Hand-over note after the visit to a supplier of motion parts. They sell to machine builders, who bolt the product into their own positioning stations.

**What they need:** a double-acting pneumatic profile cylinder with position feedback, so that a proportional valve and a controller can stop it anywhere in its stroke. Volume is 3,000 a year. It is a middle-priced product: buyers pay extra for the feedback but compare the rest with an ordinary cylinder.

**Must fit (ISO 15552, bore 50, stroke 100)**
- Body 206 mm between mounting faces. Four M8 threads on a 46.5 mm square, 16 mm deep, at both ends.
- 40 mm pilots: 4 mm high at the rear, on a 25 mm nose at the front. Nothing else behind the rear face.
- Rod thread M16 x 1.5, 32 mm long, its shoulder 37 mm before the front face.
- G1/4 ports, 15 mm from each face.
- Male M12 connector, A-coded, four pins, IP67.
- Their T-slot switches (5.2 mm mouth, 6.6 mm inside) on three sides.

**Targets**
- Body inside a 72 mm square channel; only the connector may stand out, to 85 mm overall. At most 2.5 kg.
- Air at 6 bar, 10 bar at most. Lift a guided 60 kg either way at 6 bar. The guide takes all side load.
- 1 m/s unloaded, braked by the controller at 10 m/s² at most; smooth creep at 10 mm/s.
- Analogue signal on 10 V, valid from power-up, true to 0.2 mm.
- Homing against either end with 60 kg at 0.05 m/s does no harm.
- 0 to 60 °C, indoors.

**Our side:** we are a pneumatic-cylinder shop with a small hand-assembly bench. We will not stock two front ends: one fitted front end, with its cushioning parts, must serve this cylinder and our cushioned ones of the same bore.

---

## What 60 kg asks of a 50 mm bore

The load weighs 60 x 9.81 = 589 N. The piston area is 1,963 mm², less 314 mm² for a 20 mm rod on the pulling side.

| | 6 bar | 10 bar |
|---|---|---|
| Push | 1,178 N | 1,963 N |
| Pull | 990 N | 1,649 N |

The weaker case is lifting by pulling: (990 - 589) / 60 = 6.7 m/s² is left before seal friction. The piston drives the rod directly, with no gearing.

From 1 m/s, braking at 10 m/s² takes 1² / (2 x 10) = 50 mm, half the stroke. The controller therefore does the stopping, and the ends serve only for homing and overrun.

## Three choices that set the layout

| Question | Option | Result |
|---|---|---|
| Where the sensor goes | Beside the body | 64.9 + 12.7 mm for a slim probe = 77.6 mm; the channel is 72 |
| | **Inside a hollow rod** | Adds nothing outside; chosen |
| What holds the caps | Screws into the profile | Eight aluminium threads to cut in each barrel, worn at every reopening |
| | **Tie rods inside the profile** | Steel threads in steel, no tapping in the barrel; chosen |
| How the stroke ends | Air cushion at the front | A spear would drag through a lip seal while the piston seeks a position |
| | Elastomer at both ends | At about 7 kN/mm, a 1,649 N pull moves the rear zero by 0.24 mm; the signal must be true to 0.2 |
| | **Elastomer in front, bare metal behind** | Rigid zero for the sensor; chosen |

## A probe inside the rod

A sealed potentiometer in a 12.7 mm stainless tube is fixed in the rear cap and reaches through the piston into the rod's 14 mm bore. Two opposed ring magnets in the piston, with a steel pole ring between them, drag its wiper along inside the tube. They are bonded, so they add no float. The track is 106 mm long: 2 mm to spare behind the rear stop and 4 mm past the bumper's face.

The hollow rod is open to the rear chamber. Both its threaded joints are therefore sealed with anaerobic compound, and the probe is bought for 20 bar.

The bore costs a quarter of the rod's stiffness, which it can spare. Taking the whole extended length of 379 mm as bare, pin-ended rod, π² x 210,000 x 5,840 / 379² gives an Euler load of 84 kN; that is over 500 MPa on the tube, so it yields before it buckles. The weakest section is the 16.6 mm thread relief at the piston, 62 mm². A 10 kN end blow puts at least 160 MPa on it.

A bronze bush, 20 mm long, guides the rod with 0.05 mm of play, and an acetal band guides the piston. At full stroke their middles are only 47.5 mm apart, so side load must stay on the user's guide.

## Mounting threads where the tie rods are

The standard puts the M8 threads on the same 46.5 mm square that suits the tie rods. One sleeve nut does both jobs: the tie rod fills its inner end and the mounting screw its outer end. The rods end 17 mm under each face, which leaves the 16 mm free.

The nuts are tightened to 14 N m: 14 / (0.2 x 0.008) = 8.7 kN a rod. Mounting screws at 13 N m pull 8.1 kN, and the thrust at 10 bar adds at most 1,963 / 4 = 491 N to each. Together that is 8.6 kN, under 2% below a preload that rests on an assumed friction factor, so 13 N m isn't yet shown to be a safe limit. A 10 kN end blow could add 2.5 kN to each for a moment: 10.6 kN, which lifts a nut. The screws' limit must come down, by a sum that includes the blow and the scatter of both torques, and then be tested.

The barrel's thinnest wall under pressure, below a switch slot, is 1.7 mm. At 10 bar it sees 1 x 25 / 1.7 = 15 MPa.

## Two unequal ends

The polyurethane bumper stands 1.5 mm proud of the front spigot. I estimate that it absorbs 3 J at 10 bar, enough for 60 kg at 0.3 m/s, with a 10 kN blow. The bare rear stop takes about 0.3 J, or 60 kg at 0.1 m/s. There 10 kN on roughly 400 mm² of hub is 25 MPa. The seats at the rod's two ends are smaller, about 57 mm² each: 175 MPa, plus what remains of their preload. With all 7 kN of it each would bear about 300 MPa; the piston's 6061-T6 yields at about 275, and the rod end's 303, if annealed, at less. The remainder must be worked out, and the seats widened if need be, before the stop is tested.

The shared front end brings a cushion seal and a needle. No spear enters the seal here, so it adds no friction and the needle needs no setting.

## How each piece is made

| Piece | Material | Process | What this asks of the shape |
|---|---|---|---|
| Front cap | aluminium A356 | gravity die cast, machined | 1.5° draft; the shared use spreads the die's cost |
| Barrel | aluminium 6063-T6 | extruded, bored, anodised | one section throughout |
| Rear cap | aluminium 6061-T6 | bar, turned and milled, anodised | no tooling for a piece only this cylinder uses |
| Tie rod | steel C45 | wire, ends extruded, threads rolled | both ends alike |
| Sleeve nut | steel C10C | cold formed, tapped | socket at one end |
| Piston rod | steel C45 | drawn tube, turned, ground, chromed | plain outside |
| Rod end | stainless steel 303 | turned, flats milled | round but for the flats |
| Piston | aluminium 6061-T6 | turned, flats milled | two chuckings |
| Guide band | acetal | injection moulded | draft each way from its middle |
| Bumper | TPU | injection moulded | parted at its bead |
| Needle | brass C360 | turned, broached | drilled under the hexagon |
| Pole ring | steel DC01 | laser cut | flat |

Bought in: probe, connector, magnets, bush, seals, O-rings, circlip, rod nut and small screws. The piston seal is a narrow low-friction Z ring, for the slow creep. A ferrite ring in two halves under the guide band works the outside switches.

## Three leads round a tight corner

The probe's leads turn up a 10 mm drilling, slanted at 22°, into an 18 mm pocket under the connector. They run as three separate 1 mm cores, because the bend is tight. A loop in the pocket lets the connector be lifted for soldering. Nothing flexes in use, and there is no circuit board.

## Building and opening it

1. Fit the bush and rod seal from the nose, then the cushion seal, bumper and O-ring from the spigot. Fit the needle and stake its hole.
2. Tighten rod end and piston against each other by their flats, with sealant. Bond in the magnets; fit circlip, band and seal.
3. Pass the rod through the front cap from behind. The rod end's 19 mm collar clears the 20 mm bush.
4. Stand the tie rods in the front nuts, then slide on the barrel. Its corner passages fit the rods and set its angle.
5. Fit O-rings, probe, leads and connector to the rear cap, guide the probe into the rod, and tighten the rear nuts crosswise. Screw on the rod nut.

For service, an 8 mm key opens the rear nuts. Changing the probe means unsoldering three leads.

## Check against the brief

| Target | Verdict |
|---|---|
| ISO 15552 interfaces, ports, M12 | Met; the M8 threads start 5.3 mm under the face, and the rod thread's 32 mm include a 4.5 mm relief |
| 72 mm channel; 85 mm over connector | Met: 64.9 and 74.7 mm |
| Nothing behind the rear face but the pilot | Met |
| 2.5 kg | To be weighed; estimated at 1.75 to 2 kg |
| 60 kg either way at 6 bar | Met: 990 N at least, against 589 N |
| 10 bar | To be tested; the barrel's thinnest wall sees 15 MPa |
| 1 m/s; creep at 10 mm/s | To be tested |
| 10 V signal from power-up | Met by the potentiometer |
| True to 0.2 mm | To be tested; a 0.1% track errs by 0.1 mm, but the probe's specification has no linearity yet; it must get one that includes the magnetic wiper's lag |
| Switches on three sides | Slots met; switching to be tested |
| Homing, 60 kg at 0.05 m/s | To be tested: 0.08 J against an estimated 0.3 J |
| IP67 connector; 0 to 60 °C | To be tested |
| Shared front end | Fits here. For the cushioned range, the air bore is 25 mm wide up to 1.5 mm short of the bush: a spear that seals in the 24 mm ring can go 7 + 16.3 = 23 mm, where a 24 mm bore would stop it after 7 mm. The cushioning must be tested before this front end is released |
| Middle price | Not costed; pieces and tooling must be priced at 3,000 a year before release |

Trade-offs, of which the first two stay open until the buyer has answered:
- Neither end stops 60 kg at 1 m/s. If the controller may fail, the machine needs shock absorbers, and the buyer must be asked to fit them. The bumper also softens when hot, so its 3 J must be worked out again for 60 °C.
- There is no brake, so a raised load needs its own holding device; the buyer must confirm that the station has one.
- The rod can spin.
- The rod's two joints rely on sealant alone, without O-rings; their tightness at 10 bar and 60 °C is still to be tested.
- The cushion seal and needle are idle cost, the price of one front end.

design.py (build123d, millimetres) builds the pieces and their assembly, and ends with product, the parts list, where each made piece names the folder of its shop programs. Its other words: bodies: what moves as one, the first standing still; joins: how the copies of a body hold; joints: a tree, each at 0 in the pose drawn; holds_by: the pair that keeps a setting, or hand, or load; flexible: thin and springy; stops: copies that meet at the end of a range; cables: drawn only; order: each copy with the way it comes from, and how far; show: about six seconds of the product at work; stands: false if it is held, hung or bolted down; mounted: what a wall, door or bench holds; set: formed after fitting; hosted: borne by the machine named in part_of; part_of: the larger machine; yearly: how many are made in a year; spec: the ratings, loads, sizes and flows of such a product; drives: what moves each axis; tools: tool points with their payload. Part 1 of 2:

FILE: design.py
"""Pneumatic profile cylinder to ISO 15552, bore 50, stroke 100, with a potentiometer in its hollow rod."""
import functools
import math

from build123d import *


# Duty: a low-friction positioning cylinder, sold uncushioned. It runs 1 m/s unloaded, and its controller brakes it at 10 m/s2 at most.

# ---- Main sizes. X runs along the bore from the front mounting face; the rod points to -X, the ports to -Y.
BORE = 50
STROKE = 100
ROD_D = 20
BODY_L = 106 + STROKE  # ISO 15552 l8
CAP_L = 29.5
CAP_SQUARE = 64.5
BOLT_SQUARE = 46.5  # ISO 15552 TG
BOLT = BOLT_SQUARE / 2
BOLTS = [(y * BOLT, z * BOLT) for y, z in ((1, 1), (-1, 1), (-1, -1), (1, -1))]
PILOT_D = 40 - 0.1  # ISO 15552 B and BA, 40 d11, at both ends
ROD_OUT = 37  # ISO 15552 WH
DRILL_POINT = 118
LEAD = 0.5  # lead-in chamfer
EDGE = 0.3  # broken edge

# ---- Barrel
BARREL_L = BODY_L - 2 * CAP_L
BARREL_SQUARE = 64
BORE_LEAD_L, BORE_LEAD = 2, 1  # a mouth of 52 gathers the piston seal, which is 51.4 in its groove
SLOT_SIDES = (0, -90, 180)
SLOT_PITCH, SLOT_MOUTH = 16, 5.2  # T-slots for magnetic switches
SLOT_W, SLOT_LIP, SLOT_FLOOR, SLOT_R = 6.6, 1.8, 26.2, 0.5  # inside the slots
SKIN, BORE_WALL = 2.2, 2.6  # walls round the corner passages
PASSAGE_FROM, PASSAGE_FROM_PLAIN, PASSAGE_R = 13.5, 9, 1.2  # where a passage starts beside a slot and on the plain side
CRADLE_R, CRADLE_FLAT, CRADLE_RAMP = 4.3, 1, 3  # the passage's corner fits the tie rod and clocks the barrel

# ---- What both caps share
SPIGOT_D = BORE - 0.1  # centres the barrel
CAP_RING = (45, 2.5)  # O-ring: bore and cord
CAP_GROOVE_AT, CAP_GROOVE_W, CAP_GROOVE_D = 2.3, 3.2, 45.9  # from the barrel's seat
NUT_HOLE_D = 12.8
NUT_HOLE_L, TIE_HOLE_D = 25.3, 8.2  # the nut lies 0.3 under the face, on a seat of 62 mm2 that bears 140 MPa
PORT_AT = 15  # ISO 15552 PL
PORT_D, PORT_PITCH, PORT_THREAD_L, PORT_SINK_D = 13.157, 25.4 / 19, 13, 14  # ISO 228 G1/4, 12 deep under the spot face
PORT_DRILL_D, PORT_DRILL_L = 11.8, 16
PORT_SPOT_D, PORT_SPOT_L = 19, 1

# ---- Front cap
CAST_SQUARE_FRONT, CAST_SQUARE_REAR = 63.2, 64.8  # 1.5 degrees of draft
LOBE_EDGE = 0.5  # cast bevel round the lobes' front ends
FLANK_FRONT, FLANK_REAR = (13.7, 24.8), (2.5, 31.4)  # where each lobe's flank ends: across, height
SCOOP_W_FRONT, SCOOP_W_REAR, SCOOP_FLOOR_FRONT, SCOOP_R = 25.6, 22.8, 24.6, 0.6  # the scoops lead into the switch slots
RIB_FROM, RIB_KNEE, RIB_W_FRONT, RIB_W_REAR, RIB_ROOT_R = 16.5, 21.5, 7.8, 8.8, 0.5
RIB_TOPS = (29.9, 31.8, 32)  # heights at its front, knee and rear
PAD_W_FRONT, PAD_W_REAR, PAD_Y = 35, 36, -32.5  # flat pad round the port
NOSE_L, PILOT_L, NOSE_D_ROOT, NOSE_D_TIP, NOSE_EDGE = 25, 6, 38.8, 37.5, 1  # ISO 15552 l2 and VD
FRONT_SPIGOT_L = 7
SEAL_BORE_D = 30
SEAL_BORE_L = 13
SEAL_GROOVE_AT, SEAL_GROOVE_W, SEAL_GROOVE_D = 3, 2, 32.2
BUSH_D, BUSH_L, BUSH_EDGE, BUSH_PRESS = 26, 20, 0.6, 0.045  # ISO 2795 bush, s7 in an H7 seat
BUSH_STOP_D, BUSH_STOP_L = 24, 1.5  # shoulder for the bush
AIR_BORE_D = 25  # clears the 24 mm spear of the cushioned cylinders, and leaves a wall of 1.1 beside the needle's hole
CUSHION_BORE_D, CUSHION_BORE_L = 33, 7.2
BUMPER_BORE_D, BUMPER_BORE_L, BUMPER_GROOVE_D, BUMPER_GROOVE_W = 41, 3.5, 42, 2  # leaves a wall of 2 under the O-ring's groove
FRONT_PORT_DROP = 8
THROAT_D, THROAT_L = 10, 25.5  # from the port into the air bore
NEEDLE_X, NEEDLE_Z, NEEDLE_SINK_D, NEEDLE_BORE_D = 19, 11.5, 8, 6.5
NEEDLE_BORE_L, NEEDLE_DRILL_D, NEEDLE_DRILL_L = 10, 6.3, 10.5  # reamed for the O-ring, and drilled under the reamer
NEEDLE_THREAD, NEEDLE_PITCH, NEEDLE_TAP_L, NEEDLE_CORE_L = 5, 0.5, 20.2, 22.5
BLEED_D, BLEED_Y, BLEED_Z, SEAT_HOLE_D, SEAT_HOLE_L = 2, -13.5, 12.5, 3, 28  # by-pass round the cushion seal
STAKES, STAKE_TURN, STAKE_W, STAKE_OUT, STAKE_IN = 3, 60, 1.5, 4.5, 2.5  # three stakes end the needle's opening
STAKE_DENT, STAKE_LUG = 1.2, 1.5  # the lugs hold 700 N; 0.3 N m on the key presses on them with 490 at most
BUSH_X = SEAL_BORE_L - NOSE_L
FRONT_END = CAP_L + FRONT_SPIGOT_L
BUMPER_X = FRONT_END - BUMPER_BORE_L
CUSHION_X = BUMPER_X - CUSHION_BORE_L

# ---- Rear cap; its own X starts at the barrel's seat
REAR_X = BODY_L - CAP_L
REAR_SPIGOT_L = 8.5
BOSS_L = 4  # ISO 15552 VA
PROBE_BORE_D, PROBE_BORE_L, TAIL_HOLE_D, TAIL_HOLE_L = 12.8, 25, 11, 35
PROBE_RING = (12, 2.5)
PROBE_GROOVE_AT, PROBE_GROOVE_W, PROBE_GROOVE_D = 2, 3.2, 16.8
AIR_HOLE_D, AIR_HOLE_Y = 6, -18  # from the port to the rear chamber
AIR_SLOT_W, AIR_SLOT_DEPTH, AIR_SLOT_Y = 7, 1, -12.5  # lets air under the piston's hub
SOCKET_X = CAP_L - 17
PLATE_SQUARE, PLATE_T, PLATE_GAP, PLATE_SCREW_SQUARE = 24.8, 3, 0.4, 20
PLATE_Z = CAP_SQUARE / 2 - PLATE_T
PLATE_R = (PLATE_SQUARE - PLATE_SCREW_SQUARE) / 2
PLATE_SCREWS = [(x * PLATE_SCREW_SQUARE / 2, y * PLATE_SCREW_SQUARE / 2) for x, y in ((1, 1), (-1, 1), (-1, -1), (1, -1))]
PLATE_SCREW, PLATE_SCREW_PITCH, PLATE_SCREW_HEAD_D, PLATE_SCREW_HEAD_H, PLATE_SCREW_CROWN_R = 2.5, 0.45, 5, 2.1, 4  # ISO 7045
PLATE_SCREW_L, PLATE_TAP_L, PLATE_DRILL_L = 8, 6, 7.5
PLATE_RING = (20, 1.5)
PLATE_GROOVE_ID, PLATE_GROOVE_OD, PLATE_GROOVE_DEPTH = 19.7, 23.5, 1.15
WIRE_POCKET_D, WIRE_POCKET_DEPTH = 18, 13
WIRE_HOLE_D, WIRE_HOLE_TILT, WIRE_HOLE_X, WIRE_HOLE_Z = 10, 22, 25.8, 2  # slanted drilling, placed by its lower end
SET_SCREW, SET_SCREW_PITCH, SET_SCREW_L, SET_SCREW_X, SET_SINK_D, SET_SINK_L = 5, 0.8, 8, 10.3, 6, 4  # locks the probe

# ---- Tie rods and sleeve nuts
# The nuts are tightened to 14 N m (8.7 kN a rod). Mounting screws take 13 N m at most (8.1 kN), so they never lift a nut off its seat.
TIE_THREAD, TIE_PITCH, TIE_THREAD_L = 8, 1.25, 12
TIE_SHANK_D = 25.4 * 5 / 16  # drawn wire
TIE_NECK_D, TIE_NECK_L, TIE_CONE_L = TIE_THREAD - 0.65 * TIE_PITCH, 14, 1
MOUNT_DEPTH = 16  # ISO 15552 BG, the least depth, with M8 as RT
TIE_END_ROOM = 1  # keeps that depth free as the rods stretch and the lengths scatter
TIE_X = MOUNT_DEPTH + TIE_END_ROOM
TIE_L = BODY_L - 2 * TIE_X
SLEEVE_D, SLEEVE_KEY, SLEEVE_SINK_D, SLEEVE_EDGE = 12.5, 8.1, 9.6, 0.4  # for an 8 mm hexagon key
SLEEVE_L, SLEEVE_KEY_L, SLEEVE_SEAT_EDGE = 25, 5, 0.2

# ---- Rod end; its own X starts at the shoulder
TIP_THREAD, TIP_PITCH, TIP_L, TIP_EDGE = 16, 1.5, 32, 1.5  # ISO 15552 KK and A
TIP_RELIEF_D, TIP_RELIEF_L, TIP_RELIEF_R = 13.7, 4.5, 0.8
TIP_RAMP_L = (TIP_THREAD - TIP_RELIEF_D) / 2
TIP_X = -ROD_OUT - TIP_L
COLLAR_D, COLLAR_L, FLATS, FLATS_L = 19, 10, 17, 8  # for a 17 mm spanner
PLUG_PILOT_D, PLUG_PILOT_L, PLUG_PLAY = 16.4, 4, 0.04  # centres it in the rod, and leaves the collar a seat of 56 mm2 that bears 125 MPa
PLUG_THREAD, FINE_PITCH, PLUG_L, PLUG_RELIEF_D, FINE_RELIEF_L, FINE_EDGE = 16, 1, 28, 14.5, 2, 0.8
ROD_NUT_KEY, ROD_NUT_T, ROD_NUT_AT = 24, 8, 11  # ISO 8675, placed from the rod's tip; it runs free until it locks the user's clevis
FLATS_TURN, ROD_NUT_TURN = 45, 35

# ---- Piston; its own X starts at its front face
PISTON_D, PISTON_HEAD_L, HUB_D, PISTON_L, PISTON_EDGE = 49.4, 22, 36, 30, 1
BAND_AT, BAND_GROOVE_W, BAND_GROOVE_D = 3, 9, 47
MAGNET_GROOVE_W, MAGNET_GROOVE_D = 5.2, 29.8  # under the band
PISTON_SEAL_AT, PISTON_SEAL_GROOVE_W, PISTON_SEAL_GROOVE_D = 15, 3, 41
ROD_SEAT_L, PISTON_THREAD = 2, 18
HUB_FLATS, HUB_FLATS_L = 32, 7  # 20 N m between these and the rod end's flats draws both threads up to 7 kN, with no grip on the chrome
ACTUATOR_AT, ACTUATOR_L, ACTUATOR_BORE_D = 15.5, 11.4, 23.2  # the magnets are bonded in, against the floor; the thickest stack leaves the circlip's groove free
CLIP_BORE_D, CLIP_GROOVE_D, CLIP_GROOVE_W = 25, 26.2, 1.3  # DIN 472
BAND_MIDDLE = BAND_AT + BAND_GROOVE_W / 2
CLIP_AT = ACTUATOR_AT + ACTUATOR_L
PISTON_X = REAR_X - REAR_SPIGOT_L - PISTON_L

# ---- Piston rod; its own X starts at its front end
ROD_PLAY = 0.08  # 0.05 in the bush once 15 microns of chrome are on
ROD_BORE_D = 14  # clears the probe
ROD_PILOT_L, ROD_TAP_L, ROD_CORE_L = 5, 30, 35  # for the rod end
ROD_STUB_L = 13  # for the piston; its 10 turns are stronger than the tube at the relief
ROD_RELIEF_D, ROD_RELIEF_L, ROD_RAMP_L, ROD_RELIEF_R = 16.6, 2.5, 1.3, 0.4
ROD_X = COLLAR_L - ROD_OUT
ROD_SHOULDER = PISTON_X + ROD_SEAT_L - ROD_X
ROD_L = ROD_SHOULDER + ROD_STUB_L

# ---- Rings on and in the piston
BAND_W, BAND_D, BAND_DRAFT, BAND_GAP = 8.8, BORE - 0.25, 0.5, 2
SWITCH_MAGNET_D, SWITCH_MAGNET_ID, SWITCH_MAGNET_T, SWITCH_MAGNET_GAP = 46.8, 30, 5, 0.4  # in halves, to enter the groove
ACTUATOR_D, ACTUATOR_ID, ACTUATOR_T = 23, 15, 4.5  # two opposed rings drag the probe's wiper
POLE_D, POLE_ID, POLE_T = 22.8, 14.4, 1.9  # gathers their field toward the probe
PISTON_SEAL_W, PISTON_SEAL_PRELOAD, LIP_PRELOAD = 2.6, 0.35, 0.5  # seals are drawn free, into the faces that they press
CLIP_T, CLIP_LUG, CLIP_B, CLIP_HOLE, CLIP_GAP = 1.2, 4.5, 2.7, 2, 5.2  # DIN 472

# ---- Bumper and cushion seal; their own X starts at their backs
BUMPER_ID, BUMPER_T, BUMPER_PLAY, BUMPER_DRAFT = 29, 3.8, 0.1, 0.1  # polyurethane, 95 Shore A, 7 kN/mm: of its 1.5 mm it gives 0.3 at 10 bar and 1.3 in a blow of 3 J
BUMPER_H = PISTON_X - STROKE - BUMPER_X
BUMPER_PADS, BUMPER_GAP_W, BUMPER_HOLE_D = 6, 4, 1.6  # air passes between the pads
BUMPER_DUCT_R, BUMPER_DUCT_W, BUMPER_DUCT_DEPTH = 18.5, 1, 0.6  # joins the bleed hole to the gaps, however the bumper is turned; the back bears on both sides of it
BUMPER_BEAD_AT = 1  # where the bead's lead-in ends
CUSHION_SEAL_ID, CUSHION_SEAL_D, CUSHION_SEAL_L = 24, 32.8, 7

# ---- Needle; its own Z starts at its top, and it points to -Z
NEEDLE_HEAD_D, NEEDLE_HEAD_L = NEEDLE_BORE_D - 0.1, 5.3
NEEDLE_KEY, NEEDLE_KEY_L, NEEDLE_KEY_DRILL_D, NEEDLE_KEY_DRILL_L = 3.05, 2.5, 3, 3  # for a 3 mm hexagon key
NEEDLE_RING = (4.5, 1)  # seals the needle and keeps its setting
NEEDLE_GROOVE_AT, NEEDLE_GROOVE_W, NEEDLE_GROOVE_D = 3.2, 1.3, 4.9
NEEDLE_RELIEF_D, NEEDLE_RELIEF_L, NEEDLE_THREAD_END = 4.2, 1.3, 15  # forced past its stakes, it vents at the O-ring while its thread still holds
NEEDLE_STEM_D, NEEDLE_STEM_END, NEEDLE_TIP_D, NEEDLE_L = 3.6, 17, 2.4, 20.5
NEEDLE_SUNK = 3.7  # one turn open

# ---- Probe and connector
PROBE_D, PROBE_TIP_X, PROBE_PLUG_L = 12.7, 22, 6
PROBE_TRAVEL = STROKE + 6  # the track runs on 2 behind the rear stop and 4 past the bumper, which gives 1.5 at most
PROBE_CONE_D, PROBE_CONE_L, PROBE_TAIL_D, PROBE_TAIL_L = 10, 3.5, 6, 8
PROBE_SEAT_X = REAR_X - REAR_SPIGOT_L + PROBE_BORE_L
SOCKET_THREAD, SOCKET_PITCH, SOCKET_LIP_D, SOCKET_LIP_H = 12, 1, 11, 0.6  # IEC 61076-2-101 M12 x 1, A-coded, male
SOCKET_H, SOCKET_CONE_D, SOCKET_CONE_H = 10, 13, 1
SOCKET_ROOM_D, SOCKET_ROOM_L, SOCKET_KEY_D = 8.3, 9, 1.4
SOCKET_INSERT_D, SOCKET_BOSS_D, SOCKET_BOSS_H, PLATE_HOLE_D = 10, 15, 1.5, 2.7
PIN_D, PIN_CIRCLE, PIN_TURN, PIN_SUNK = 1, 5, 30, 2
CUP_D, CUP_L, WIRE_D = 1.5, 2.5, 1  # solder cups and leads
WIRE_PITCH, WIRE_BEND_R = 1.5, 3.3
WIRE_LOOP_R, WIRE_LOOP_Z, WIRE_LOOP_FROM = 7.5, 2.8, 100  # slack round the pocket lets the connector be lifted for soldering

AXIS_Z = CAST_SQUARE_REAR / 2


def point_l(d):
    """Length of a twist drill's point."""
    return d / 2 / math.tan(math.radians(DRILL_POINT / 2))


def half_section(points, plane=Plane.XY):
    """A closed sketch through the points, to be revolved."""
    with BuildSketch(plane) as section:
        with BuildLine():
            Polyline(*points, close=True)
        make_face()
    return section.sketch


def hole(at, along, steps):
    """A stepped hole from its mouth inward; steps are (depth, diameter)."""
    along = Vector(along).normalized()
    plane = Plane(at, x_dir=along, z_dir=Plane(at, z_dir=along).x_dir)
    points = [(steps[0][0], 0), *((depth, d / 2) for depth, d in steps)]
    if steps[-1][1]:
        points.append((steps[-1][0], 0))
    revolve(half_section(points, plane), Axis(at, along), mode=Mode.SUBTRACT)


def drilled(d, depth):
    """The steps at the bottom of a drilled hole."""
    return [(depth, d), (depth + point_l(d), 0)]


def groove(at, width, d_top, d_root):
    """Four points of a square groove in a half section; a negative width runs toward -X."""
    return [(at, d_top / 2), (at, d_root / 2), (at + width, d_root / 2), (at + width, d_top / 2)]


def spanner_flats(x, length, across, d):
    """Cuts two flats on a round of diameter d; a negative length runs toward -X."""
    with BuildSketch(Plane.YZ.offset(x)) as sides:
        with GridLocations(0, across + d, 1, 2):
            Rectangle(d, d)
    extrude(sides.sketch, length, mode=Mode.SUBTRACT)


def circles(part, d):
    """A turned piece's round edges of that diameter."""
    return part.edges().filter_by(GeomType.CIRCLE).filter_by(lambda edge: math.isclose(2 * edge.radius, d))


def spigot(seat, length, way):
    """Half section of a cap's spigot with its O-ring groove, from the barrel's seat to the end face."""
    return [(seat, SPIGOT_D / 2), *groove(seat + way * CAP_GROOVE_AT, way * CAP_GROOVE_W, SPIGOT_D, CAP_GROOVE_D),
            (seat + way * (length - LEAD), SPIGOT_D / 2), (seat + way * length, SPIGOT_D / 2 - LEAD)]


NUT_HOLE = [(0, NUT_HOLE_D + 2 * LEAD), (LEAD, NUT_HOLE_D), (NUT_HOLE_L, NUT_HOLE_D), (NUT_HOLE_L, TIE_HOLE_D),
            (CAP_L - LEAD, TIE_HOLE_D), (CAP_L, TIE_HOLE_D + 2 * LEAD)]
PORT = [(0, PORT_SPOT_D), (PORT_SPOT_L, PORT_SPOT_D), (PORT_SPOT_L, PORT_SINK_D), (PORT_SPOT_L + (PORT_SINK_D - PORT_D) / 2, PORT_D),
        (PORT_THREAD_L, PORT_D), (PORT_THREAD_L, PORT_DRILL_D), *drilled(PORT_DRILL_D, PORT_DRILL_L)]
NEEDLE_CORE_D = NEEDLE_THREAD - NEEDLE_PITCH
NEEDLE_TAP_FROM = NEEDLE_DRILL_L + point_l(NEEDLE_DRILL_D - NEEDLE_THREAD)
NEEDLE_SEAT = NEEDLE_CORE_L + point_l(NEEDLE_CORE_D - SEAT_HOLE_D)
NEEDLE_HOLE = [(0, NEEDLE_SINK_D), ((NEEDLE_SINK_D - NEEDLE_BORE_D) / 2, NEEDLE_BORE_D), (NEEDLE_BORE_L, NEEDLE_BORE_D), (NEEDLE_BORE_L, NEEDLE_DRILL_D),
               (NEEDLE_DRILL_L, NEEDLE_DRILL_D), (NEEDLE_TAP_FROM, NEEDLE_THREAD), (NEEDLE_TAP_L, NEEDLE_THREAD), (NEEDLE_TAP_L, NEEDLE_CORE_D),
               (NEEDLE_CORE_L, NEEDLE_CORE_D), (NEEDLE_SEAT, SEAT_HOLE_D), *drilled(SEAT_HOLE_D, SEAT_HOLE_L)]


def barrel_section(bore):
    """The extruded profile, in Y and Z."""
    half = BARREL_SQUARE / 2
    inner, cradle = half - SKIN, BOLT + CRADLE_R
    with BuildSketch() as passages:
        for y, z in BOLTS:
            sy, sz = math.copysign(1, y), math.copysign(1, z)
            start = PASSAGE_FROM if sy > 0 else PASSAGE_FROM_PLAIN
            ramp = BOLT - CRADLE_FLAT
            corners = [(PASSAGE_FROM, start), (inner, start), (inner, ramp - CRADLE_RAMP), (cradle, ramp), (cradle, cradle),
                       (ramp, cradle), (ramp - CRADLE_RAMP, inner), (PASSAGE_FROM, inner)]
            with BuildLine():
                Polyline(*((sy * a, sz * b) for a, b in corners), close=True)
            make_face()
        Circle(BORE / 2 + BORE_WALL, mode=Mode.SUBTRACT)
        in_cradle = [v for v in passages.vertices() if min(abs(v.X), abs(v.Y)) > cradle - 0.1]
        fillet([v for v in passages.vertices() if v not in in_cradle], PASSAGE_R)
        fillet([v for v in passages.vertices() if min(abs(v.X), abs(v.Y)) > cradle - 0.1], CRADLE_R)
    with BuildSketch() as profile:
        RectangleRounded(BARREL_SQUARE, BARREL_SQUARE, half - BOLT)
        for turn in SLOT_SIDES:
            with Locations(Rot(0, 0, turn)), GridLocations(SLOT_PITCH, 0, 2, 1), Locations((0, SLOT_FLOOR)):
                Rectangle(SLOT_W, half - SLOT_LIP - SLOT_FLOOR, align=(Align.CENTER, Align.MIN), mode=Mode.SUBTRACT)
                Rectangle(SLOT_MOUTH, half, align=(Align.CENTER, Align.MIN), mode=Mode.SUBTRACT)
        slotted = [v for v in profile.vertices() if min(abs(v.X), abs(v.Y)) < PASSAGE_FROM]
        fillet([v for v in slotted if max(abs(v.X), abs(v.Y)) < SLOT_FLOOR + 0.1], SLOT_R)
        fillet([v for v in profile.vertices() if min(abs(v.X), abs(v.Y)) < PASSAGE_FROM and max(abs(v.X), abs(v.Y)) > half - SLOT_LIP - 0.1], EDGE)
        Circle(bore / 2, mode=Mode.SUBTRACT)
        add(passages.sketch, mode=Mode.SUBTRACT)
    return profile.sketch


def make_barrel():
    with BuildPart() as barrel:
        extrude(Plane.YZ * barrel_section(BORE), BARREL_L, dir=(1, 0, 0))
        for x, way in ((0, 1), (BARREL_L, -1)):
            hole((x, 0, 0), (way, 0, 0), [(0, BORE + 2 * BORE_LEAD), (BORE_LEAD_L, BORE)])
    return barrel.part


def lobed_outline(x, square, flank):
    """The front cap's outline: four lobes round the tie rods, which fall away toward the three slotted sides."""
    half = square / 2
    with BuildSketch(Plane.YZ.offset(x)) as outline:
        with BuildLine():
            for turn in (90, 0, -90, 180):
                def at(across, height):
                    return Vector(across, height).rotate(Axis.Z, turn)
                if turn in SLOT_SIDES:
                    TangentArc(at(-BOLT, half), at(-flank[0], flank[1]), tangent=at(1, 0))
                    Line(at(-flank[0], flank[1]), at(*flank))
                    TangentArc(at(BOLT, half), at(*flank), tangent=at(-1, 0))
                else:
                    Line(at(-BOLT, half), at(BOLT, half))
                TangentArc(at(BOLT, half), at(half, BOLT), tangent=at(1, 0))
        make_face()
    return outline.sketch


def upright(x, width, z0, z1):
    """A rectangle across the bore, above the axis."""
    with BuildSketch(Plane.YZ.offset(x)) as section:
        with Locations((0, (z0 + z1) / 2)):
            Rectangle(width, z1 - z0)
    return section.sketch


@functools.cache
def front_cap_block():
    """The cast body between the mounting face and the barrel: lobes, scoops, ribs and port pad."""
    with BuildPart() as scoop:
        loft([upright(0, SCOOP_W_FRONT, SCOOP_FLOOR_FRONT, BORE), upright(CAP_L, SCOOP_W_REAR, SLOT_FLOOR, BORE)], ruled=True)
        fillet(scoop.edges().group_by(Axis.Z)[1], SCOOP_R)
    with BuildPart() as rib:
        with BuildSketch(Plane.XZ):
            Polygon((RIB_FROM, BOLT), (CAP_L, BOLT), *zip((CAP_L, RIB_KNEE, RIB_FROM), RIB_TOPS[::-1]), align=None)
        extrude(amount=RIB_W_REAR, both=True)
        with BuildSketch():
            Polygon((RIB_FROM, -RIB_W_FRONT / 2), (CAP_L, -RIB_W_REAR / 2), (CAP_L, RIB_W_REAR / 2), (RIB_FROM, RIB_W_FRONT / 2), align=None)
        extrude(amount=BORE, mode=Mode.INTERSECT)
        fillet([e for e in rib.edges() if e.center().Z > BOLT and e.center().X < CAP_L - EDGE and abs(e.center().Y) > 1], SCOOP_R)
    with BuildPart() as block:
        loft([lobed_outline(0, CAST_SQUARE_FRONT - 2 * LOBE_EDGE, (FLANK_FRONT[0] + LOBE_EDGE, FLANK_FRONT[1])),
              lobed_outline(LOBE_EDGE, CAST_SQUARE_FRONT, FLANK_FRONT), lobed_outline(CAP_L, CAST_SQUARE_REAR, FLANK_REAR)], ruled=True)
        with Locations(*(Rot(turn, 0, 0) for turn in SLOT_SIDES)):
            add(scoop.part, mode=Mode.SUBTRACT)
            add(rib.part)
        roots = [e for e in block.edges() if RIB_FROM - EDGE < e.center().X < CAP_L - EDGE and min(abs(e.center().Y), abs(e.center().Z)) < RIB_W_REAR / 2
                 and max(abs(e.center().Y), abs(e.center().Z)) < SLOT_FLOOR]
        fillet(roots, RIB_ROOT_R)
        with BuildSketch(Plane.XZ.offset(-PAD_Y)):
            Polygon((0, -PAD_W_FRONT / 2), (CAP_L, -PAD_W_REAR / 2), (CAP_L, PAD_W_REAR / 2), (0, PAD_W_FRONT / 2), align=None)
        extrude(amount=-SKIN)
    return block.part


NOSE = [(-NOSE_L, NOSE_D_TIP / 2 - NOSE_EDGE), (NOSE_EDGE - NOSE_L, NOSE_D_TIP / 2), (-PILOT_L - (PILOT_D - NOSE_D_ROOT) / 2, NOSE_D_ROOT / 2),
        (-PILOT_L, PILOT_D / 2), (0, PILOT_D / 2)]
FRONT_BORE = [(-NOSE_L, SEAL_BORE_D / 2 + LEAD), (LEAD - NOSE_L, SEAL_BORE_D / 2), *groove(SEAL_GROOVE_AT - NOSE_L, SEAL_GROOVE_W, SEAL_BORE_D, SEAL_GROOVE_D),
              (BUSH_X, SEAL_BORE_D / 2), (BUSH_X, BUSH_D / 2 + LEAD), (BUSH_X + 2 * LEAD, BUSH_D / 2), (BUSH_X + BUSH_L, BUSH_D / 2),
              (BUSH_X + BUSH_L, BUSH_STOP_D / 2), (BUSH_X + BUSH_L + BUSH_STOP_L, BUSH_STOP_D / 2),
              (BUSH_X + BUSH_L + BUSH_STOP_L, AIR_BORE_D / 2), (CUSHION_X, AIR_BORE_D / 2), (CUSHION_X, CUSHION_BORE_D / 2), (BUMPER_X - EDGE, CUSHION_BORE_D / 2),
              (BUMPER_X, CUSHION_BORE_D / 2 + EDGE), (BUMPER_X, BUMPER_GROOVE_D / 2), (BUMPER_X + BUMPER_GROOVE_W, BUMPER_GROOVE_D / 2),
              (BUMPER_X + BUMPER_GROOVE_W, BUMPER_BORE_D / 2), (FRONT_END - LEAD, BUMPER_BORE_D / 2), (FRONT_END, BUMPER_BORE_D / 2 + LEAD)]


def make_front_cap(staked=True):
    with BuildPart() as cap:
        add(front_cap_block())
        revolve(half_section([(-NOSE_L, 0), *NOSE, *spigot(CAP_L, FRONT_SPIGOT_L, 1), (FRONT_END, 0)]), Axis.X)
        revolve(half_section([(-NOSE_L, 0), *FRONT_BORE, (FRONT_END, 0)]), Axis.X, mode=Mode.SUBTRACT)
        for y, z in BOLTS:
            hole((0, y, z), (1, 0, 0), NUT_HOLE)
        for steps in (PORT, [(0, THROAT_D), *drilled(THROAT_D, THROAT_L)]):
            hole((PORT_AT, PAD_Y, -FRONT_PORT_DROP), (0, 1, 0), steps)
        hole((NEEDLE_X, PAD_Y, NEEDLE_Z), (0, 1, 0), NEEDLE_HOLE)
        hole((BUMPER_X, BLEED_Y, BLEED_Z), (-1, 0, 0), [(0, BLEED_D), *drilled(BLEED_D, BUMPER_X - NEEDLE_X)])
        if staked:
            mouth = Plane((NEEDLE_X, PAD_Y, NEEDLE_Z), x_dir=(1, 0, 0), z_dir=(0, -1, 0))
            with BuildSketch(mouth):
                with PolarLocations(STAKE_IN, STAKES, STAKE_TURN):
                    Rectangle(STAKE_OUT - STAKE_IN, STAKE_W, align=(Align.MIN, Align.CENTER))
            extrude(amount=-STAKE_DENT, mode=Mode.SUBTRACT)
            with BuildSketch(mouth.offset(-STAKE_DENT)):
                with PolarLocations(STAKE_IN, STAKES, STAKE_TURN):
                    Rectangle(STAKE_OUT - STAKE_IN, STAKE_W, align=(Align.MIN, Align.CENTER))
            extrude(amount=-STAKE_LUG)
    return cap.part


BOSS = [(CAP_L, PILOT_D / 2), (CAP_L + BOSS_L - LEAD, PILOT_D / 2), (CAP_L + BOSS_L, PILOT_D / 2 - LEAD)]
WIRE_HOLE_UP = Vector(0, 0, 1).rotate(Axis.Y, -WIRE_HOLE_TILT)
WIRE_HOLE_END = Vector(WIRE_HOLE_X, 0, WIRE_HOLE_Z)


def make_rear_cap():
    with BuildPart() as cap:
        with BuildSketch(Plane.YZ):
            RectangleRounded(CAP_SQUARE, CAP_SQUARE, CAP_SQUARE / 2 - BOLT)
        extrude(amount=CAP_L)
        chamfer(cap.faces().filter_by(Axis.X).edges(), EDGE)
        revolve(half_section([(-REAR_SPIGOT_L, 0), *spigot(0, REAR_SPIGOT_L, -1)[::-1], *BOSS, (CAP_L + BOSS_L, 0)]), Axis.X)
        for y, z in BOLTS:
            hole((CAP_L, y, z), (-1, 0, 0), NUT_HOLE)
        # the probe's seat, with its O-ring groove and room for its tail
        hole((-REAR_SPIGOT_L, 0, 0), (1, 0, 0), [
            (0, PROBE_BORE_D + 2 * LEAD), (LEAD, PROBE_BORE_D), (PROBE_GROOVE_AT, PROBE_BORE_D), (PROBE_GROOVE_AT, PROBE_GROOVE_D),
            (PROBE_GROOVE_AT + PROBE_GROOVE_W, PROBE_GROOVE_D), (PROBE_GROOVE_AT + PROBE_GROOVE_W, PROBE_BORE_D),
            (PROBE_BORE_L, PROBE_BORE_D), (PROBE_BORE_L, TAIL_HOLE_D), *drilled(TAIL_HOLE_D, TAIL_HOLE_L)])
        # air: port, drilling to the chamber, slot under the piston's hub
        hole((CAP_L - PORT_AT, -CAP_SQUARE / 2, 0), (0, 1, 0), PORT)
        hole((-REAR_SPIGOT_L, AIR_HOLE_Y, 0), (1, 0, 0), [(0, AIR_HOLE_D), *drilled(AIR_HOLE_D, REAR_SPIGOT_L + CAP_L - PORT_AT)])
        with BuildSketch(Plane.YZ.offset(-REAR_SPIGOT_L)):
            with Locations(((AIR_HOLE_Y + AIR_SLOT_Y) / 2, 0)):
                SlotCenterToCenter(AIR_SLOT_Y - AIR_HOLE_Y, AIR_SLOT_W)
        extrude(amount=AIR_SLOT_DEPTH, mode=Mode.SUBTRACT)
        # the connector's recess, open toward the barrel, and its O-ring groove
        seat = Plane.XY.offset(PLATE_Z).shift_origin((SOCKET_X, 0, PLATE_Z))
        with BuildSketch(seat):
            with Locations((PLATE_SQUARE / 2 + PLATE_GAP, 0)):
                RectangleRounded(2 * PLATE_SQUARE, PLATE_SQUARE + 2 * PLATE_GAP, PLATE_R + PLATE_GAP, align=(Align.MAX, Align.CENTER))
        extrude(amount=PLATE_T, mode=Mode.SUBTRACT)
        with BuildSketch(seat):
            Circle(PLATE_GROOVE_OD / 2)
            Circle(PLATE_GROOVE_ID / 2, mode=Mode.SUBTRACT)
        extrude(amount=-PLATE_GROOVE_DEPTH, mode=Mode.SUBTRACT)
        core = PLATE_SCREW - PLATE_SCREW_PITCH
        for x, y in PLATE_SCREWS:
            hole((SOCKET_X + x, y, PLATE_Z), (0, 0, -1), [(0, PLATE_SCREW), (PLATE_TAP_L, PLATE_SCREW), (PLATE_TAP_L, core), *drilled(core, PLATE_DRILL_L)])
        # the wires' pocket and slanted way, and the set screw that locks the probe
        hole(seat.origin, (0, 0, -1), [(0, WIRE_POCKET_D), (WIRE_POCKET_DEPTH, WIRE_POCKET_D)])
        hole(WIRE_HOLE_END + WIRE_HOLE_UP * CAP_SQUARE / 2, -WIRE_HOLE_UP, [(0, WIRE_HOLE_D), *drilled(WIRE_HOLE_D, CAP_SQUARE / 2)])
        floor = PLATE_Z - WIRE_POCKET_DEPTH
        hole((SET_SCREW_X, 0, floor), (0, 0, -1), [(0, SET_SINK_D), (SET_SINK_L, SET_SINK_D), (SET_SINK_L + point_l(SET_SINK_D - SET_SCREW), SET_SCREW), (floor, SET_SCREW)])
    return cap.part


def make_tie_rod():
    with BuildPart() as rod:
        end = [(0, TIE_THREAD / 2 - FINE_EDGE), (FINE_EDGE, TIE_THREAD / 2), (TIE_THREAD_L, TIE_THREAD / 2), (TIE_THREAD_L, TIE_NECK_D / 2),
               (TIE_NECK_L, TIE_NECK_D / 2), (TIE_NECK_L + TIE_CONE_L, TIE_SHANK_D / 2)]
        revolve(half_section([(0, 0), *end, *((TIE_L - x, r) for x, r in end[::-1]), (TIE_L, 0)]), Axis.X)
    return rod.part


def make_sleeve_nut():
    """Its keyed end is at z = 0 and it points to -Z. The tie rod takes the lower part of the thread, the mounting screw the upper."""
    with BuildPart() as nut:
        Cylinder(SLEEVE_D / 2, SLEEVE_L, align=(Align.CENTER, Align.CENTER, Align.MAX))
        chamfer(nut.edges().sort_by(Axis.Z)[-1], SLEEVE_EDGE)
        chamfer(nut.edges().sort_by(Axis.Z)[0], SLEEVE_SEAT_EDGE)
        CounterSinkHole(TIE_THREAD / 2, SLEEVE_SINK_D / 2, counter_sink_angle=90)
        with BuildSketch():
            RegularPolygon(SLEEVE_KEY / 2, 6, major_radius=False)
        extrude(amount=-SLEEVE_KEY_L, mode=Mode.SUBTRACT)
    return nut.part


TIP_RELIEF = [(-TIP_RELIEF_L, TIP_THREAD / 2), (TIP_RAMP_L - TIP_RELIEF_L, TIP_RELIEF_D / 2), (0, TIP_RELIEF_D / 2)]
ROD_RELIEF = [(ROD_SHOULDER, ROD_RELIEF_D / 2), (ROD_SHOULDER + ROD_RELIEF_L - ROD_RAMP_L, ROD_RELIEF_D / 2), (ROD_SHOULDER + ROD_RELIEF_L, PISTON_THREAD / 2)]


def make_rod_end():
    with BuildPart() as end:
        tip, collar, pilot, plug = TIP_THREAD / 2, COLLAR_D / 2, (PLUG_PILOT_D - PLUG_PLAY) / 2, PLUG_THREAD / 2
        relief = COLLAR_L + PLUG_PILOT_L
        revolve(half_section([
            (-TIP_L, 0), (-TIP_L, tip - TIP_EDGE), (TIP_EDGE - TIP_L, tip), *TIP_RELIEF,
            (0, collar - EDGE), (EDGE, collar), (COLLAR_L, collar), (COLLAR_L, pilot), (relief - FINE_EDGE, pilot),
            *groove(relief, FINE_RELIEF_L, PLUG_THREAD, PLUG_RELIEF_D), (COLLAR_L + PLUG_L - FINE_EDGE, plug),
            (COLLAR_L + PLUG_L, plug - FINE_EDGE), (COLLAR_L + PLUG_L, 0)]), Axis.X)
        fillet(circles(end, TIP_RELIEF_D), TIP_RELIEF_R)
        spanner_flats(0, FLATS_L, FLATS, COLLAR_D)
    return end.part


def make_piston_rod():
    with BuildPart() as rod:
        outside, stub, core = (ROD_D - ROD_PLAY) / 2, PISTON_THREAD / 2, (PLUG_THREAD - FINE_PITCH) / 2
        revolve(half_section([
            (0, COLLAR_D / 2), (2 * LEAD, outside), (ROD_SHOULDER, outside), *ROD_RELIEF,
            (ROD_L - FINE_EDGE, stub), (ROD_L, stub - FINE_EDGE), (ROD_L, ROD_BORE_D / 2 + EDGE), (ROD_L - EDGE, ROD_BORE_D / 2),
            (ROD_CORE_L, ROD_BORE_D / 2), (ROD_CORE_L, core), (ROD_TAP_L, core), (ROD_TAP_L, PLUG_THREAD / 2), (ROD_PILOT_L + (PLUG_PILOT_D - PLUG_THREAD) / 2, PLUG_THREAD / 2),
            (ROD_PILOT_L, PLUG_PILOT_D / 2), (EDGE, PLUG_PILOT_D / 2), (0, PLUG_PILOT_D / 2 + EDGE)]), Axis.X)
        fillet(circles(rod, ROD_RELIEF_D), ROD_RELIEF_R)
    return rod.part


def make_piston():
    with BuildPart() as piston:
        outside, hub = PISTON_D / 2, HUB_D / 2
        band = groove(BAND_AT, BAND_GROOVE_W, PISTON_D, BAND_GROOVE_D)
        revolve(half_section([
            (0, ROD_D / 2 + EDGE), (0, outside - PISTON_EDGE), (PISTON_EDGE, outside),
            *band[:2], *groove(BAND_MIDDLE - MAGNET_GROOVE_W / 2, MAGNET_GROOVE_W, BAND_GROOVE_D, MAGNET_GROOVE_D), *band[2:],
            *groove(PISTON_SEAL_AT, PISTON_SEAL_GROOVE_W, PISTON_D, PISTON_SEAL_GROOVE_D),
            (PISTON_HEAD_L - LEAD, outside), (PISTON_HEAD_L, outside - LEAD), (PISTON_HEAD_L, hub), (PISTON_L - EDGE, hub), (PISTON_L, hub - EDGE),
            (PISTON_L, CLIP_BORE_D / 2 + EDGE), (PISTON_L - EDGE, CLIP_BORE_D / 2), *groove(CLIP_AT + CLIP_GROOVE_W, -CLIP_GROOVE_W, CLIP_BORE_D, CLIP_GROOVE_D)[:3],
            (CLIP_AT, ACTUATOR_BORE_D / 2 + EDGE), (CLIP_AT - EDGE, ACTUATOR_BORE_D / 2), (ACTUATOR_AT, ACTUATOR_BORE_D / 2),
            (ACTUATOR_AT, PISTON_THREAD / 2), (ROD_SEAT_L, PISTON_THREAD / 2), (ROD_SEAT_L, ROD_D / 2), (EDGE, ROD_D / 2)]), Axis.X)
        spanner_flats(PISTON_L, -HUB_FLATS_L, HUB_FLATS, HUB_D)
    return piston.part


def make_guide_band():
    """A split ring, parted at its middle plane x = 0."""
    with BuildPart() as band:
        half, lean = BAND_W / 2, BAND_W / 2 * math.tan(math.radians(BAND_DRAFT))
        inside, outside = BAND_GROOVE_D / 2, BAND_D / 2
        revolve(half_section([(0, inside), (half, inside + lean), (half, outside - lean), (0, outside), (-half, outside - lean), (-half, inside + lean)]), Axis.X)
        with BuildSketch():
            gap = BAND_GAP / 2
            Polygon((0, -gap), (half, -gap - 2 * lean), (half, gap + 2 * lean), (0, gap), (-half, gap + 2 * lean), (-half, -gap - 2 * lean), align=None)
        extrude(amount=BORE, mode=Mode.SUBTRACT)
    return band.part


def make_bumper():
    with BuildPart() as bumper:
        inside, outside, bead = BUMPER_ID / 2, (BUMPER_BORE_D - BUMPER_PLAY) / 2, (BUMPER_GROOVE_D - BUMPER_PLAY) / 2
        duct = BUMPER_DUCT_W / 2
        bead_end = BUMPER_GROOVE_W - BUMPER_PLAY
        revolve(half_section([
            (0, inside + BUMPER_DRAFT), (0, BUMPER_DUCT_R - duct), (BUMPER_DUCT_DEPTH, BUMPER_DUCT_R - duct), (BUMPER_DUCT_DEPTH, BUMPER_DUCT_R + duct), (0, BUMPER_DUCT_R + duct),
            (0, outside - BUMPER_PLAY), (BUMPER_BEAD_AT, bead), (bead_end, bead), (bead_end, outside), (BUMPER_H - EDGE, outside - BUMPER_DRAFT),
            (BUMPER_H, outside - BUMPER_DRAFT - EDGE), (BUMPER_H, inside + BUMPER_DRAFT + EDGE), (BUMPER_H - EDGE, inside + BUMPER_DRAFT), (BUMPER_BEAD_AT, inside)]), Axis.X)
        with BuildSketch(Plane.YZ.offset(BUMPER_T)):
            with PolarLocations(BUMPER_DUCT_R, BUMPER_PADS, 90):
                Rectangle(BUMPER_ID / 2, BUMPER_GAP_W)
        extrude(amount=BUMPER_H, mode=Mode.SUBTRACT)
        with BuildSketch(Plane.YZ):
            with PolarLocations(BUMPER_DUCT_R, BUMPER_PADS, 90):
                Circle(BUMPER_HOLE_D / 2)
        extrude(amount=BUMPER_H, mode=Mode.SUBTRACT)
    return bumper.part


def make_pole_ring():
    with BuildPart() as ring:
        with BuildSketch():
            Circle(POLE_D / 2)
            Circle(POLE_ID / 2, mode=Mode.SUBTRACT)
        extrude(amount=POLE_T)
    return ring.part


def make_needle():
    with BuildPart() as needle:
        head, thread = NEEDLE_HEAD_D / 2, NEEDLE_THREAD / 2
        profile = [(0, 0), (0, head - EDGE), (EDGE, head), *groove(NEEDLE_GROOVE_AT, NEEDLE_GROOVE_W, NEEDLE_HEAD_D, NEEDLE_GROOVE_D),
                   (NEEDLE_HEAD_L - EDGE, head), (NEEDLE_HEAD_L, head - EDGE), *groove(NEEDLE_HEAD_L, NEEDLE_RELIEF_L, NEEDLE_THREAD, NEEDLE_RELIEF_D)[1:],
                   (NEEDLE_THREAD_END - LEAD, thread), (NEEDLE_THREAD_END, thread - LEAD), (NEEDLE_THREAD_END, NEEDLE_STEM_D / 2),
                   (NEEDLE_STEM_END, NEEDLE_STEM_D / 2), (NEEDLE_L, NEEDLE_TIP_D / 2), (NEEDLE_L, 0)]
        revolve(half_section([(r, -depth) for depth, r in profile], Plane.XZ), Axis.Z)
        hole((0, 0, 0), (0, 0, -1), [(0, NEEDLE_KEY_DRILL_D), *drilled(NEEDLE_KEY_DRILL_D, NEEDLE_KEY_DRILL_L)])
        with BuildSketch():
            RegularPolygon(NEEDLE_KEY / 2, 6, major_radius=False)
        extrude(amount=-NEEDLE_KEY_L, mode=Mode.SUBTRACT)
    return needle.part


# ---- Bought parts

def make_rod_seal():
    """Lip seal and wiper in one, from the nose's face inward; its bead holds it in the nose's groove."""
    rod, bore, bead = ROD_D / 2, SEAL_BORE_D / 2, SEAL_GROOVE_AT + SEAL_GROOVE_W / 2
    with BuildPart() as seal:
        revolve(half_section([
            (0.5, bore - 2.8), (0.5, bore), (bead - 1, bore), (bead - 0.9, bore + 1), (bead + 0.1, bore + 1), (bead + 1, bore), (8, bore - 0.1),
            (11.5, bore + LIP_PRELOAD), (12.2, bore - 0.2), (12.2, bore - 0.9), (8, rod + 3), (8, rod + 2), (11.5, rod + 1), (11.5, rod + 0.1),
            (10.9, rod - LIP_PRELOAD), (6.5, rod + 0.3), (2.5, rod + 0.4), (0.6, rod - 0.2), (0.2, rod - 0.1), (0.2, rod + 0.5), (2.2, rod + 1.3), (2.2, rod + 1.8)]), Axis.X)
    return seal.part


def make_piston_seal():
    """Double-acting Z seal, whose waist springs; x = 0 is its middle."""
    half, root, crown = PISTON_SEAL_W / 2, PISTON_SEAL_GROOVE_D / 2 - PISTON_SEAL_PRELOAD, BORE / 2 + PISTON_SEAL_PRELOAD
    with BuildPart() as seal:
        revolve(half_section([
            (-0.6, root), (0.6, root), (half, root + 0.5), (half, root + 2.4), (0.1, root + 3.2), (half, root + 3.6), (half, crown - 0.6), (0.5, crown),
            (-0.5, crown), (-half, crown - 0.6), (-half, root + 2.7), (-0.1, root + 1.9), (-half, root + 1.5), (-half, root + 0.5)]), Axis.X)
    return seal.part


def make_cushion_seal():
    inside, outside = CUSHION_SEAL_ID / 2, CUSHION_SEAL_D / 2
    with BuildPart() as seal:
        revolve(half_section([
            (0, inside + 0.8), (0, outside - 0.4), (0.4, outside), (6.4, outside), (CUSHION_SEAL_L, outside - 0.5), (CUSHION_SEAL_L, outside - 1.7),
            (5.6, inside + 2.2), (7.9, inside + 0.9), (7.9, inside + 0.3), (7, inside), (4.9, inside + 0.8)]), Axis.X)
    return seal.part


def make_ring(outside, inside, length, edge):
    """A bush or ring magnet, standing on z = 0."""
    with BuildPart() as ring:
        Cylinder(outside / 2, length, align=(Align.CENTER, Align.CENTER, Align.MIN))
        Hole(inside / 2)
        chamfer(ring.edges().filter_by(GeomType.CIRCLE), edge)
    return ring.part


def make_switch_magnet():
    with BuildPart() as magnet:
        with BuildSketch(Plane.YZ):
            Circle(SWITCH_MAGNET_D / 2)
            Circle(SWITCH_MAGNET_ID / 2, mode=Mode.SUBTRACT)
            with Locations((0, SWITCH_MAGNET_GAP / 2)):
                Rectangle(BORE, BORE, align=(Align.CENTER, Align.MIN), mode=Mode.INTERSECT)
        extrude(amount=SWITCH_MAGNET_T / 2, both=True)
    return magnet.part


def make_o_ring(bore, cord):
    with BuildPart() as ring:
        Torus((bore + cord) / 2, cord / 2)
    return ring.part


def make_circlip():
    outer = CLIP_GROOVE_D / 2
    reach, across = outer - CLIP_LUG + CLIP_HOLE, CLIP_GAP / 2 + CLIP_HOLE
    turn = math.asin(across / reach)
    with BuildPart() as ring:
        with BuildSketch() as flat:
            Circle(outer + CLIP_B)
            with Locations((0, -0.2 * CLIP_B)):
                Circle(outer - 0.8 * CLIP_B, mode=Mode.SUBTRACT)
            with Locations(Rot(0, 0, math.degrees(turn))), Locations((-CLIP_GAP / 4, -outer)):
                Rectangle(2 * CLIP_HOLE + CLIP_GAP / 2, 2 * CLIP_LUG)
            mirror(about=Plane.YZ)
            Circle(outer, mode=Mode.INTERSECT)
            Rectangle(CLIP_GAP, 2 * outer, align=(Align.CENTER, Align.MAX), mode=Mode.SUBTRACT)
            fillet(flat.vertices(), 0.2 * CLIP_B)
            with Locations(*[(side * across, -reach * math.cos(turn)) for side in (-1, 1)]):
                Circle(CLIP_HOLE / 2, mode=Mode.SUBTRACT)
        extrude(amount=CLIP_T)
    return ring.part


def make_rod_nut():
    with BuildPart() as nut:
        with BuildSketch():
            RegularPolygon(ROD_NUT_KEY / 2, 6, major_radius=False)
        extrude(amount=ROD_NUT_T)
        flat, fall = ROD_NUT_KEY / 2 - EDGE, 3 * math.tan(math.radians(30))
        revolve(half_section([(TIP_THREAD / 2, 0), (flat, 0), (flat + 3, fall), (flat + 3, ROD_NUT_T - fall), (flat, ROD_NUT_T), (TIP_THREAD / 2, ROD_NUT_T)], Plane.XZ),
                Axis.Z, mode=Mode.INTERSECT)
    return nut.part


def make_set_screw():
    with BuildPart() as screw:
        Cylinder(SET_SCREW / 2, SET_SCREW_L, align=(Align.CENTER, Align.CENTER, Align.MAX))
        chamfer(screw.edges().sort_by(Axis.Z)[0], 0.6)
        with BuildSketch():
            RegularPolygon(SET_SCREW / 4, 6, major_radius=False)
        extrude(amount=-3, mode=Mode.SUBTRACT)
    return screw.part


def make_plate_screw():
    head_d, head_h = PLATE_SCREW_HEAD_D, PLATE_SCREW_HEAD_H
    with BuildPart() as screw:
        Cylinder(head_d / 2, head_h, align=(Align.CENTER, Align.CENTER, Align.MIN))
        with Locations((0, 0, head_h - PLATE_SCREW_CROWN_R)):
            Sphere(PLATE_SCREW_CROWN_R, mode=Mode.INTERSECT)
        Cylinder(PLATE_SCREW / 2, PLATE_SCREW_L, align=(Align.CENTER, Align.CENTER, Align.MAX))
        chamfer(screw.edges().sort_by(Axis.Z)[0], EDGE)
        for plane in (Plane.XZ, Plane.YZ):  # cross recess
            extrude(half_section([(-1.5, head_h), (-0.5, 0.6), (0.5, 0.6), (1.5, head_h)], plane), 0.3, both=True, mode=Mode.SUBTRACT)
    return screw.part

def make_probe():
    """Sealed potentiometer; x = 0 is the shoulder that seats in the rear cap. Its track and magnetic wiper are inside."""
    tip, tube = PROBE_TIP_X - PROBE_SEAT_X, PROBE_D / 2
    with BuildPart() as probe:
        revolve(half_section([
            (tip + PROBE_PLUG_L, 0), (tip + PROBE_PLUG_L, 2), (tip + 2, 2), (tip, 4), (tip, tube - LEAD), (tip + 2 * LEAD, tube), (-EDGE, tube), (0, tube - EDGE),
            (0, PROBE_CONE_D / 2), (PROBE_CONE_L, PROBE_TAIL_D / 2), (PROBE_TAIL_L - LEAD, PROBE_TAIL_D / 2), (PROBE_TAIL_L, PROBE_TAIL_D / 2 - LEAD), (PROBE_TAIL_L, 0)]), Axis.X)
    return probe.part


def make_socket_shell():
    """M12 flange connector; z = 0 is its plate's underside."""
    top, thread = PLATE_T + SOCKET_H - SOCKET_LIP_H, SOCKET_THREAD / 2
    with BuildPart() as shell:
        with BuildSketch():
            RectangleRounded(PLATE_SQUARE, PLATE_SQUARE, PLATE_R)
            with Locations(*PLATE_SCREWS):
                Circle(PLATE_HOLE_D / 2, mode=Mode.SUBTRACT)
        extrude(amount=PLATE_T)
        revolve(half_section([(0, PLATE_T), (SOCKET_CONE_D / 2, PLATE_T), (thread, PLATE_T + SOCKET_CONE_H), (thread, top - EDGE), (thread - EDGE, top), (0, top)], Plane.XZ), Axis.Z)
        Hole(SOCKET_INSERT_D / 2)
    return shell.part


def make_socket_insert():
    top = PLATE_T + SOCKET_H
    lip, floor = top - SOCKET_LIP_H, top - SOCKET_ROOM_L
    with BuildPart() as insert:
        revolve(half_section([(0, -SOCKET_BOSS_H), (SOCKET_BOSS_D / 2, -SOCKET_BOSS_H), (SOCKET_BOSS_D / 2, 0), (SOCKET_INSERT_D / 2, 0),
                              (SOCKET_INSERT_D / 2, lip), (SOCKET_LIP_D / 2, lip), (SOCKET_LIP_D / 2, top - EDGE),
                              (SOCKET_LIP_D / 2 - EDGE, top), (SOCKET_ROOM_D / 2, top), (SOCKET_ROOM_D / 2, floor), (0, floor)], Plane.XZ), Axis.Z)
        with BuildSketch(Plane.XY.offset(floor)):  # the key, between pins 1 and 2
            with PolarLocations(SOCKET_ROOM_D / 2 - EDGE, 1, PIN_TURN + 45):
                Circle(SOCKET_KEY_D / 2)
        extrude(amount=SOCKET_ROOM_L - SOCKET_LIP_H)
        with PolarLocations(PIN_CIRCLE / 2, 4, PIN_TURN):
            Hole(PIN_D / 2)
    return insert.part


def make_socket_pin():
    with BuildPart() as pin:
        with Locations((0, 0, -SOCKET_BOSS_H)):
            Cylinder(PIN_D / 2, SOCKET_BOSS_H + PLATE_T + SOCKET_H - PIN_SUNK, align=(Align.CENTER, Align.CENTER, Align.MIN))
            fillet(pin.edges().sort_by(Axis.Z)[-1], 0.4)
            Cylinder(CUP_D / 2, CUP_L, align=(Align.CENTER, Align.CENTER, Align.MAX))
        with Locations((0, 0, PLATE_T + SOCKET_H - SOCKET_ROOM_L)):
            Cylinder(CUP_D / 2, LEAD, align=(Align.CENTER, Align.CENTER, Align.MIN))
    return pin.part


def on_axis(x):
    """The place of a piece that is built along X."""
    return Location((x, 0, AXIS_Z))


def facing(x, way=1, y=0, z=0):
    """The place of a piece that is built along Z, with its +Z toward +X or -X."""
    return Location((x, y, AXIS_Z + z), (0, 90 * way, 0))


SOCKET_AT = Location((REAR_X + SOCKET_X, 0, AXIS_Z + PLATE_Z))
PINS = [(PIN_CIRCLE / 2 * math.cos(math.radians(PIN_TURN + 90 * k)), PIN_CIRCLE / 2 * math.sin(math.radians(PIN_TURN + 90 * k))) for k in range(4)]
NEEDLE_AT = Location((NEEDLE_X, PAD_Y + NEEDLE_SUNK, AXIS_Z + NEEDLE_Z), (90, 0, 0))

if __name__ == "__main__":
    tie_rod, sleeve_nut, plate_screw, socket_pin = make_tie_rod(), make_sleeve_nut(), make_plate_screw(), make_socket_pin()
    cap_ring, switch_magnet, actuator_magnet = make_o_ring(*CAP_RING), make_switch_magnet(), make_ring(ACTUATOR_D, ACTUATOR_ID, ACTUATOR_T, EDGE)
    ring_middle, nut_sunk, stack = CAP_GROOVE_AT + CAP_GROOVE_W / 2, NUT_HOLE_L - SLEEVE_L, PISTON_X + ACTUATOR_AT
    assembly = Compound(children=[
        on_axis(0) * make_front_cap(),  # Front cap-1
        on_axis(CAP_L) * make_barrel(),  # Barrel-1
        on_axis(REAR_X) * make_rear_cap(),  # Rear cap-1
        *[Location((TIE_X, y, AXIS_Z + z)) * tie_rod for y, z in BOLTS],  # Tie rod
        *[facing(nut_sunk, -1, y, z) * sleeve_nut for y, z in BOLTS],  # Sleeve nut
        *[facing(BODY_L - nut_sunk, 1, y, z) * sleeve_nut for y, z in BOLTS],  # Sleeve nut
        *[facing(x) * cap_ring for x in (CAP_L + ring_middle, REAR_X - ring_middle)],  # Cap O-ring
        facing(BUSH_X) * make_ring(BUSH_D + BUSH_PRESS, ROD_D, BUSH_L, BUSH_EDGE),  # Rod bush-1
        on_axis(-NOSE_L) * make_rod_seal(),  # Rod seal-1
        on_axis(CUSHION_X) * make_cushion_seal(),  # Cushion seal-1
        on_axis(BUMPER_X) * make_bumper(),  # Bumper-1
        NEEDLE_AT * make_needle(),  # Needle-1
        NEEDLE_AT * Pos(0, 0, -NEEDLE_GROOVE_AT - NEEDLE_GROOVE_W / 2) * make_o_ring(*NEEDLE_RING),  # Needle O-ring-1
        on_axis(PROBE_SEAT_X) * make_probe(),  # Probe-1
        facing(REAR_X - REAR_SPIGOT_L + PROBE_GROOVE_AT + PROBE_GROOVE_W / 2) * make_o_ring(*PROBE_RING),  # Probe O-ring-1
        Location((REAR_X + SET_SCREW_X, 0, AXIS_Z + PROBE_D / 2 + SET_SCREW_L)) * make_set_screw(),  # Set screw-1
        SOCKET_AT * Pos(0, 0, -PLATE_GROOVE_DEPTH / 2) * make_o_ring(*PLATE_RING),  # Connector O-ring-1
        SOCKET_AT * make_socket_shell(),  # Connector shell-1
        SOCKET_AT * make_socket_insert(),  # Connector insert-1
        *[SOCKET_AT * Pos(x, y, 0) * socket_pin for x, y in PINS],  # Connector pin
        *[SOCKET_AT * Pos(x, y, PLATE_T) * plate_screw for x, y in PLATE_SCREWS],  # Plate screw
        on_axis(ROD_X) * make_piston_rod(),  # Piston rod-1
        on_axis(-ROD_OUT) * Rot(FLATS_TURN, 0, 0) * make_rod_end(),  # Rod end-1
        on_axis(TIP_X + ROD_NUT_AT) * Rot(ROD_NUT_TURN + 90, 0, 0) * Rot(0, 90, 0) * make_rod_nut(),  # Rod nut-1
        on_axis(PISTON_X) * make_piston(),  # Piston-1
        on_axis(PISTON_X + BAND_MIDDLE) * Rot(90, 0, 0) * make_guide_band(),  # Guide band-1
        *[on_axis(PISTON_X + BAND_MIDDLE) * Rot(turn, 0, 0) * switch_magnet for turn in (0, 180)],  # Switch magnet
        on_axis(PISTON_X + PISTON_SEAL_AT + PISTON_SEAL_GROOVE_W / 2) * make_piston_seal(),  # Piston seal-1
        *[facing(x) * actuator_magnet for x in (stack, stack + ACTUATOR_T + POLE_T)],  # Actuator magnet
        facing(stack + ACTUATOR_T) * make_pole_ring(),  # Pole ring-1
        facing(PISTON_X + CLIP_AT) * make_circlip(),  # Circlip-1
    ])


def thread(male, d, pitch, start, end):
    return {"male": male, "d": d, "pitch": pitch, "from": start, "to": end}


def copies(name, first, last):
    return [f"{name}-{k}" for k in range(first, last + 1)]
